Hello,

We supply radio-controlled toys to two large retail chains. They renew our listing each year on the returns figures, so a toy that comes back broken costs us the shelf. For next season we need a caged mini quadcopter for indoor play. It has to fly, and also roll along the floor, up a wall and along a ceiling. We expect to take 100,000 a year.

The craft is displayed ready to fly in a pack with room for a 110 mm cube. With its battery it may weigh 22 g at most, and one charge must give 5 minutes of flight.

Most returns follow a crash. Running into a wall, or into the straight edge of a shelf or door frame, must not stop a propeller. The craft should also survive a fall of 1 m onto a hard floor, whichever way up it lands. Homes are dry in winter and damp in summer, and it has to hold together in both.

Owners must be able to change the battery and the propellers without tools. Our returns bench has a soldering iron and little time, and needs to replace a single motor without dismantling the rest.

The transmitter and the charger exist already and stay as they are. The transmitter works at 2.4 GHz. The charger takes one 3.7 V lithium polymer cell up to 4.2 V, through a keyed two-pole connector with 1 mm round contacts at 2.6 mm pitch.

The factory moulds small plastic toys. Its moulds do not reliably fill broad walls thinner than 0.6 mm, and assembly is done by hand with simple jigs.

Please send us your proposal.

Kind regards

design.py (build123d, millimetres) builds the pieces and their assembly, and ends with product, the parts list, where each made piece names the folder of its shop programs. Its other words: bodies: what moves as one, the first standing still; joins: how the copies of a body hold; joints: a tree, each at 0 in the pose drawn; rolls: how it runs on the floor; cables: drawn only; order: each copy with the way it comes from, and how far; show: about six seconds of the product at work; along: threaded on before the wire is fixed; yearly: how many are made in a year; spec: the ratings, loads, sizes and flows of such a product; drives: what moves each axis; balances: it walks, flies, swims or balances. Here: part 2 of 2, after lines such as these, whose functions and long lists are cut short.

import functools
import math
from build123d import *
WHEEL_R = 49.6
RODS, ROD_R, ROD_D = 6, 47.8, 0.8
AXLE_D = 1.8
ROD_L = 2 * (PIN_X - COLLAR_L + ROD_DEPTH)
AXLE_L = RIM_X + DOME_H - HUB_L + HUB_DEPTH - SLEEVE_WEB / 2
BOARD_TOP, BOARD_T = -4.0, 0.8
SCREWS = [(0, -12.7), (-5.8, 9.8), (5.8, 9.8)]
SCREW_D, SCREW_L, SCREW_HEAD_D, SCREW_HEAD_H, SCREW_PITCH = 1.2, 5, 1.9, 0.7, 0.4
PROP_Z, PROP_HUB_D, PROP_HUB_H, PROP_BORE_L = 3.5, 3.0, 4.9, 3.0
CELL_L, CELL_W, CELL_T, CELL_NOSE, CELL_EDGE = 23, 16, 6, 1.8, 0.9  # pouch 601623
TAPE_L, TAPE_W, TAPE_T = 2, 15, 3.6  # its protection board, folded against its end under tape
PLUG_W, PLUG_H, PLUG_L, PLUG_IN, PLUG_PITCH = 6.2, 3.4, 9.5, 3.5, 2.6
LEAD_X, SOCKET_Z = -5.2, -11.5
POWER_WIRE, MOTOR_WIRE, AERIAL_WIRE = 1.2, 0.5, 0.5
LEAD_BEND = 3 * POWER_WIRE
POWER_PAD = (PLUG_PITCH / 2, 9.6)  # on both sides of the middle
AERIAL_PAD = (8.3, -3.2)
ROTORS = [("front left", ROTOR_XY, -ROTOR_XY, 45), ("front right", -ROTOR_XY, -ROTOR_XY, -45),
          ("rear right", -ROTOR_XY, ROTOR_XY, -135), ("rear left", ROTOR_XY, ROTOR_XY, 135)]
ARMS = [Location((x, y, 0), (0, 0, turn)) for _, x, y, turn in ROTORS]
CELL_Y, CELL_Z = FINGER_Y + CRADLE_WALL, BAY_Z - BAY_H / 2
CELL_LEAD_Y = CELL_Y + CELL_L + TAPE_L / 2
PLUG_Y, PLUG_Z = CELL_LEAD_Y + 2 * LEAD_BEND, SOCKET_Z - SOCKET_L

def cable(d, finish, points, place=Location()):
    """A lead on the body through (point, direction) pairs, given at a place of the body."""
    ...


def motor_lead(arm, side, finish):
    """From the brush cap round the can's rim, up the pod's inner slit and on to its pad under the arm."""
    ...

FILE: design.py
def power_lead(side, finish):
    """Up from its hole in the board, out of the canopy's open tail and down into the socket."""
    (x, y), top = POWER_PAD, BOARD_TOP + LEAD_BEND
    return cable(POWER_WIRE, finish, [((side * x, y, BOARD_TOP), UP), ((side * x + LEAD_X / 4, y + LEAD_BEND, top), (-0.45, 1, 0)),
                                      ((side * x + LEAD_X, PLUG_Y, top - 2 * LEAD_BEND), DOWN), ((side * x + LEAD_X, PLUG_Y, SOCKET_Z), DOWN)])


def cell_lead(side, finish):
    """Down from the cell's board and up into the plug."""
    x, end = LEAD_X + side * PLUG_PITCH / 2, PLUG_Z + PLUG_IN - PLUG_L
    return cable(POWER_WIRE, finish, [((x, CELL_LEAD_Y, CELL_Z + (CELL_T - TAPE_T) / 2), DOWN), ((x, CELL_LEAD_Y, end), DOWN),
                                      ((x, CELL_LEAD_Y + LEAD_BEND, end - LEAD_BEND), AFT), ((x, PLUG_Y, end), UP)])


UP, DOWN, FORE, AFT, LEFT, RIGHT = [0, 0, 1], [0, 0, -1], [0, -1, 0], [0, 1, 0], [1, 0, 0], [-1, 0, 0]
AERIAL_Z = BOARD_TOP + 1.8
BLUE, BLACK = "#1763c8 plastic", "black plastic"
MOTOR = "brushed coreless motor 0612, 3.7 V 0.6 A, 1.8 ohm, 55000 rpm without load"
MOTORS = {"CW": f"{MOTOR}, clockwise, with red and blue leads", "CCW": f"{MOTOR}, anticlockwise, with white and black leads"}
MOTOR_PARTS = {  # material, finish, grams
    "can": ("steel, nickel plated", "nickel", 0.55), "magnet": ("neodymium magnet", "nickel", 0.52), "bush": ("sintered bronze", "bronze", 0.01),
    "cap": ("PA6", "white plastic", 0.04), "rotor": ("copper winding on a stainless steel shaft", "copper", 0.27)}
# The thermistor belongs to the protection board, so the cell has only two leads
CELL = "lithium polymer pouch cell 601623, 3.7 V, 120 mAh, 25 C (50 C for 10 s), with protection board and thermistor, pull tab, leads"
PLUG = "keyed two-pole battery {} with 1 mm round spring contacts (BT2.0 class), 9 A, for daily plugging, on 24 AWG silicone leads"
HANDS = [("CW", 1), ("CCW", 1), ("CW", 2), ("CCW", 2)]  # of motor and propeller at each rotor, seen from above, with the copy's number
PROPS, CANS, SHAFTS = ([f"{piece} {hand}-{n}" for hand, n in HANDS] for piece in ("Propeller", "Motor can", "Motor rotor"))
NAMES = [f"{name} rotor" for name, *_ in ROTORS]
FOUR, SIX = range(1, len(ROTORS) + 1), range(1, RODS + 1)


def spin(turns):
    """Each diagonal turns its own way."""
    return {name: 360 * turns * (1 if k % 2 else -1) for k, name in enumerate(NAMES)}


product = {
    "name": "Caged rolling mini quadcopter",
    "yearly": 100000,
    "pieces": {
        "Wheel": {"folder": "wheel", "material": "PA6", "finish": BLUE},
        "End pin": {"folder": "end_pin", "material": "PA6", "finish": BLACK},
        "Axle sleeve": {"folder": "axle_sleeve", "material": "PA6", "finish": BLACK},
        "Frame board": {"folder": "frame_board", "material": "FR4", "finish": "#3d69a8 plastic"},
        "Canopy": {"folder": "canopy", "material": "ABS", "finish": BLACK},
        "Battery cradle": {"folder": "battery_cradle", "material": "PA6", "finish": BLACK},
        "Motor pod": {"folder": "motor_pod", "material": "PA6", "finish": BLACK},
        "Pod cap": {"folder": "pod_cap", "material": "PA6", "finish": BLACK},
        "Propeller CW": {"folder": "propeller_cw", "material": "PA6", "finish": BLUE},
        "Propeller CCW": {"folder": "propeller_ccw", "material": "PA6", "finish": BLUE},
        "Foam pad": {"folder": "foam_pad", "material": "foam", "finish": "black foam"},
        "Cage rod": {"bought": f"pultruded carbon fibre rod {ROD_D} x {ROD_L:.0f}", "material": "carbon fibre", "finish": BLACK, "grams": 0.05},
        "Axle": {"bought": f"pultruded carbon fibre rod {AXLE_D} x {AXLE_L:.0f}", "material": "carbon fibre", "finish": BLACK, "grams": 0.18},
        "Body screw": {"bought": f"thread-forming pan head screw for plastics {SCREW_D} x {SCREW_L}, cross recess", "material": "steel", "finish": "blackened steel", "grams": 0.05,
                       "threads": [{"male": True, "d": SCREW_D, "pitch": -SCREW_PITCH, "from": [0, 0, 0], "to": [0, 0, -SCREW_L]}]},
        **{f"Motor {part} {hand}": {"bought": motor, "material": material, "finish": finish, "grams": grams}
           for hand, motor in MOTORS.items() for part, (material, finish, grams) in MOTOR_PARTS.items()},
        "Cell": {"bought": CELL, "material": "foil pouch, lithium polymer", "finish": "silver foil", "grams": 3.6},
        "Cell board": {"bought": CELL, "material": "circuit board under polyimide tape", "finish": "yellow tape", "grams": 0.25},
        "Power socket": {"bought": PLUG.format("socket"), "material": "PA6", "finish": "white plastic", "grams": 0.16},
        "Cell plug": {"bought": PLUG.format("plug"), "material": "PA6", "finish": "white plastic", "grams": 0.16},
    },
    "bodies": {
        "body": ["Frame board-1"],
        "cage": ["Axle-1", "Axle-2", "Axle sleeve-1", "Wheel-1", "Wheel-2", *[f"Cage rod-{k}" for k in SIX], *[f"End pin-{k + n}" for n in (0, RODS) for k in SIX]],
        **{name: [shaft, prop] for name, shaft, prop in zip(NAMES, SHAFTS, PROPS)},
    },
    "joins": [
        *[[f"Pod cap-{k}", f"Motor pod-{k}", "snap"] for k in FOUR],  # the hooks squeeze the board's ring between the pod's pips and the cap
        *[[can, f"{piece}-{k}", "press"] for piece in ("Motor pod", "Pod cap") for k, can in zip(FOUR, CANS)],
        *[[prop, shaft, "press"] for prop, shaft in zip(PROPS, SHAFTS)],
        ["Foam pad-1", "Frame board-1", "glue"],  # by its own adhesive film
        ["Cell-1", "Battery cradle-1", "snap"],  # over the lip, in with about 3 N and out by the tab with 5 to 8 N
        ["Cell board-1", "Cell-1", "glue"],  # welded to the pouch's tabs and taped over
        ["Cell plug-1", "Power socket-1", "press"],  # held by its spring contacts, and pulled out after each flight
        *[[seat, f"Axle-{k}", "press"] for k in (1, 2) for seat in (f"Wheel-{k}", "Axle sleeve-1")],
        *[[f"End pin-{k + n}", f"Cage rod-{k}", "glue"] for n in (0, RODS) for k in SIX],
        *[[f"End pin-{k + n}", f"Wheel-{1 + n // RODS}", "snap"] for n in (0, RODS) for k in SIX],
    ],
    "joints": [
        {"name": "cage", "type": "hinge", "on": "body", "moves": "cage", "at": [0, 0, WHEEL_R], "axis": LEFT},
        *[{"name": name, "type": "hinge", "on": "body", "moves": name, "at": [x, y, WHEEL_R + PROP_Z], "axis": UP} for name, (_, x, y, _) in zip(NAMES, ROTORS)],
    ],
    # Direct drive, one way only: 0.63 mN m an ampere; 40000 rpm, 0.6 A and 0.08 to 0.09 N of thrust at full throttle, 31000 rpm in hover.
    "drives": [{"joint": name, "by": [can, shaft], "rated": 0.00033, "peak": 0.0012, "speed": 40000 * 6} for name, can, shaft in zip(NAMES, CANS, SHAFTS)],
    "balances": True,  # it flies
    "rolls": {"along": FORE, "wheels": [["cage", "Wheel-1", "Wheel-2"]]},
    # VBAT, 3.7 V, 1.2 A in hover and 2.5 A at full throttle: cell (3 A, 6 A for 10 s), cell leads, plug (9 A, the only switch), power leads, J1, inner plane.
    # The return runs through the 20 milliohm shunt R6. U1 reads it in every pulse, ramps the throttle and shortens the pulses to hold the cell to 3 A.
    # +3V0, 3.0 V and 40 mA, from regulator U4: controller U1, gyro and accelerometer U2 (I2C), radio U3 (SPI) with the aerial on J2.
    # Lamps D5 to D8, 4 mA each, hang on VBAT and are sunk by U1.
    # Motors, 0.6 A each and 2 A at their peak, handed like their propellers: low-side MOSFETs Q1 to Q4 (5 A) with diodes D1 to D4, pads M1 to M4, two leads each.
    # Stop: U1 drops the gates at zero throttle, lost signal, low voltage or a blocked propeller (for 0.2 s, half as much current again as one motor
    # should take); pull-downs hold them off in reset; the cell's board opens at 8 A, on a short only.
    "cables": [
        *[motor_lead(arm, side, finish) for k, arm in enumerate(ARMS) for side, finish in zip((1, -1), (("red pvc", "blue pvc"), ("white pvc", "black pvc"))[k % 2])],
        *[lead(side, finish) for lead in (power_lead, cell_lead) for side, finish in ((1, "red pvc"), (-1, "black pvc"))],
        cable(AERIAL_WIRE, "white pvc", [((*AERIAL_PAD, BOARD_TOP + AERIAL_WIRE / 2), AFT), ((AERIAL_PAD[0], 3, AERIAL_Z), AFT),
                                         ((4, 7, AERIAL_Z), RIGHT), ((-4, 7, AERIAL_Z), RIGHT), ((-AERIAL_PAD[0], 3, AERIAL_Z), FORE)]),
    ],
    "order": [
        {"put": ["Frame board-1"]},
        {"group": "top", "steps": [
            {"put": ["Canopy-1"]},  # on its back
            {"put": ["Axle sleeve-1"], "from": DOWN, "travel": 10},
            *[{"put": [f"Axle-{k}"], "from": way, "travel": 15} for k, way in ((1, LEFT), (2, RIGHT))]]},
        {"put": ["@top"], "from": UP, "travel": 15},
        {"put": ["Foam pad-1"], "from": DOWN, "travel": 10},
        {"put": ["Battery cradle-1"], "from": DOWN, "travel": 15},
        {"put": [f"Body screw-{k + 1}" for k in range(len(SCREWS))], "from": DOWN, "travel": 15},
        {"put": [f"Motor pod-{k}" for k in FOUR], "from": DOWN, "travel": 8},  # they stand in a nest until their caps are on
        *[{"put": [f"Motor {part} {hand}-{k}" for part in MOTOR_PARTS for k in ((2 * n - 1, 2 * n) if part == "bush" else (n,))], "from": UP, "travel": 15} for hand, n in HANDS],
        {"put": [f"Pod cap-{k}" for k in FOUR], "from": UP, "travel": 15},  # after the canopy, which their guards overlap; pressed home, which crushes the pips until the hooks spring in
        {"put": PROPS, "from": UP, "travel": 8},
        {"put": ["Cell-1", "Cell board-1"], "from": AFT, "travel": 35},
        {"put": ["Power socket-1"], "from": AFT, "travel": 10},  # on its leads, which are soldered into the board and held by a dab of glue
        {"put": ["Cell plug-1"], "from": DOWN, "travel": 8},
        *[{"group": f"rod {k}", "steps": [
            {"put": [f"Cage rod-{k}"]},
            {"put": [f"End pin-{k}"], "from": LEFT, "travel": 6},
            {"put": [f"End pin-{k + RODS}"], "from": RIGHT, "travel": 6}]} for k in SIX],
        {"put": ["Wheel-1"], "from": LEFT, "travel": 20},
        *[{"put": [f"@rod {k}"], "from": RIGHT, "travel": 10} for k in SIX],
        {"put": ["Wheel-2"], "from": RIGHT, "travel": 20},  # the wheel lies in a nest, and a comb backs the six collars
    ],
    "show": [
        {"move": spin(4), "seconds": 1.5},
        {"move": {**spin(12), "roll": 320}, "seconds": 2.5, "steady": True},
        {"move": {**spin(20), "roll": 0}, "seconds": 2.5, "steady": True},
    ],
    "spec": {"size": [95, None, None], "grams": 20.5,
             "volts": 3.7, "watts": 4.4, "run_hours": 0.09},  # the mean of a flight
}
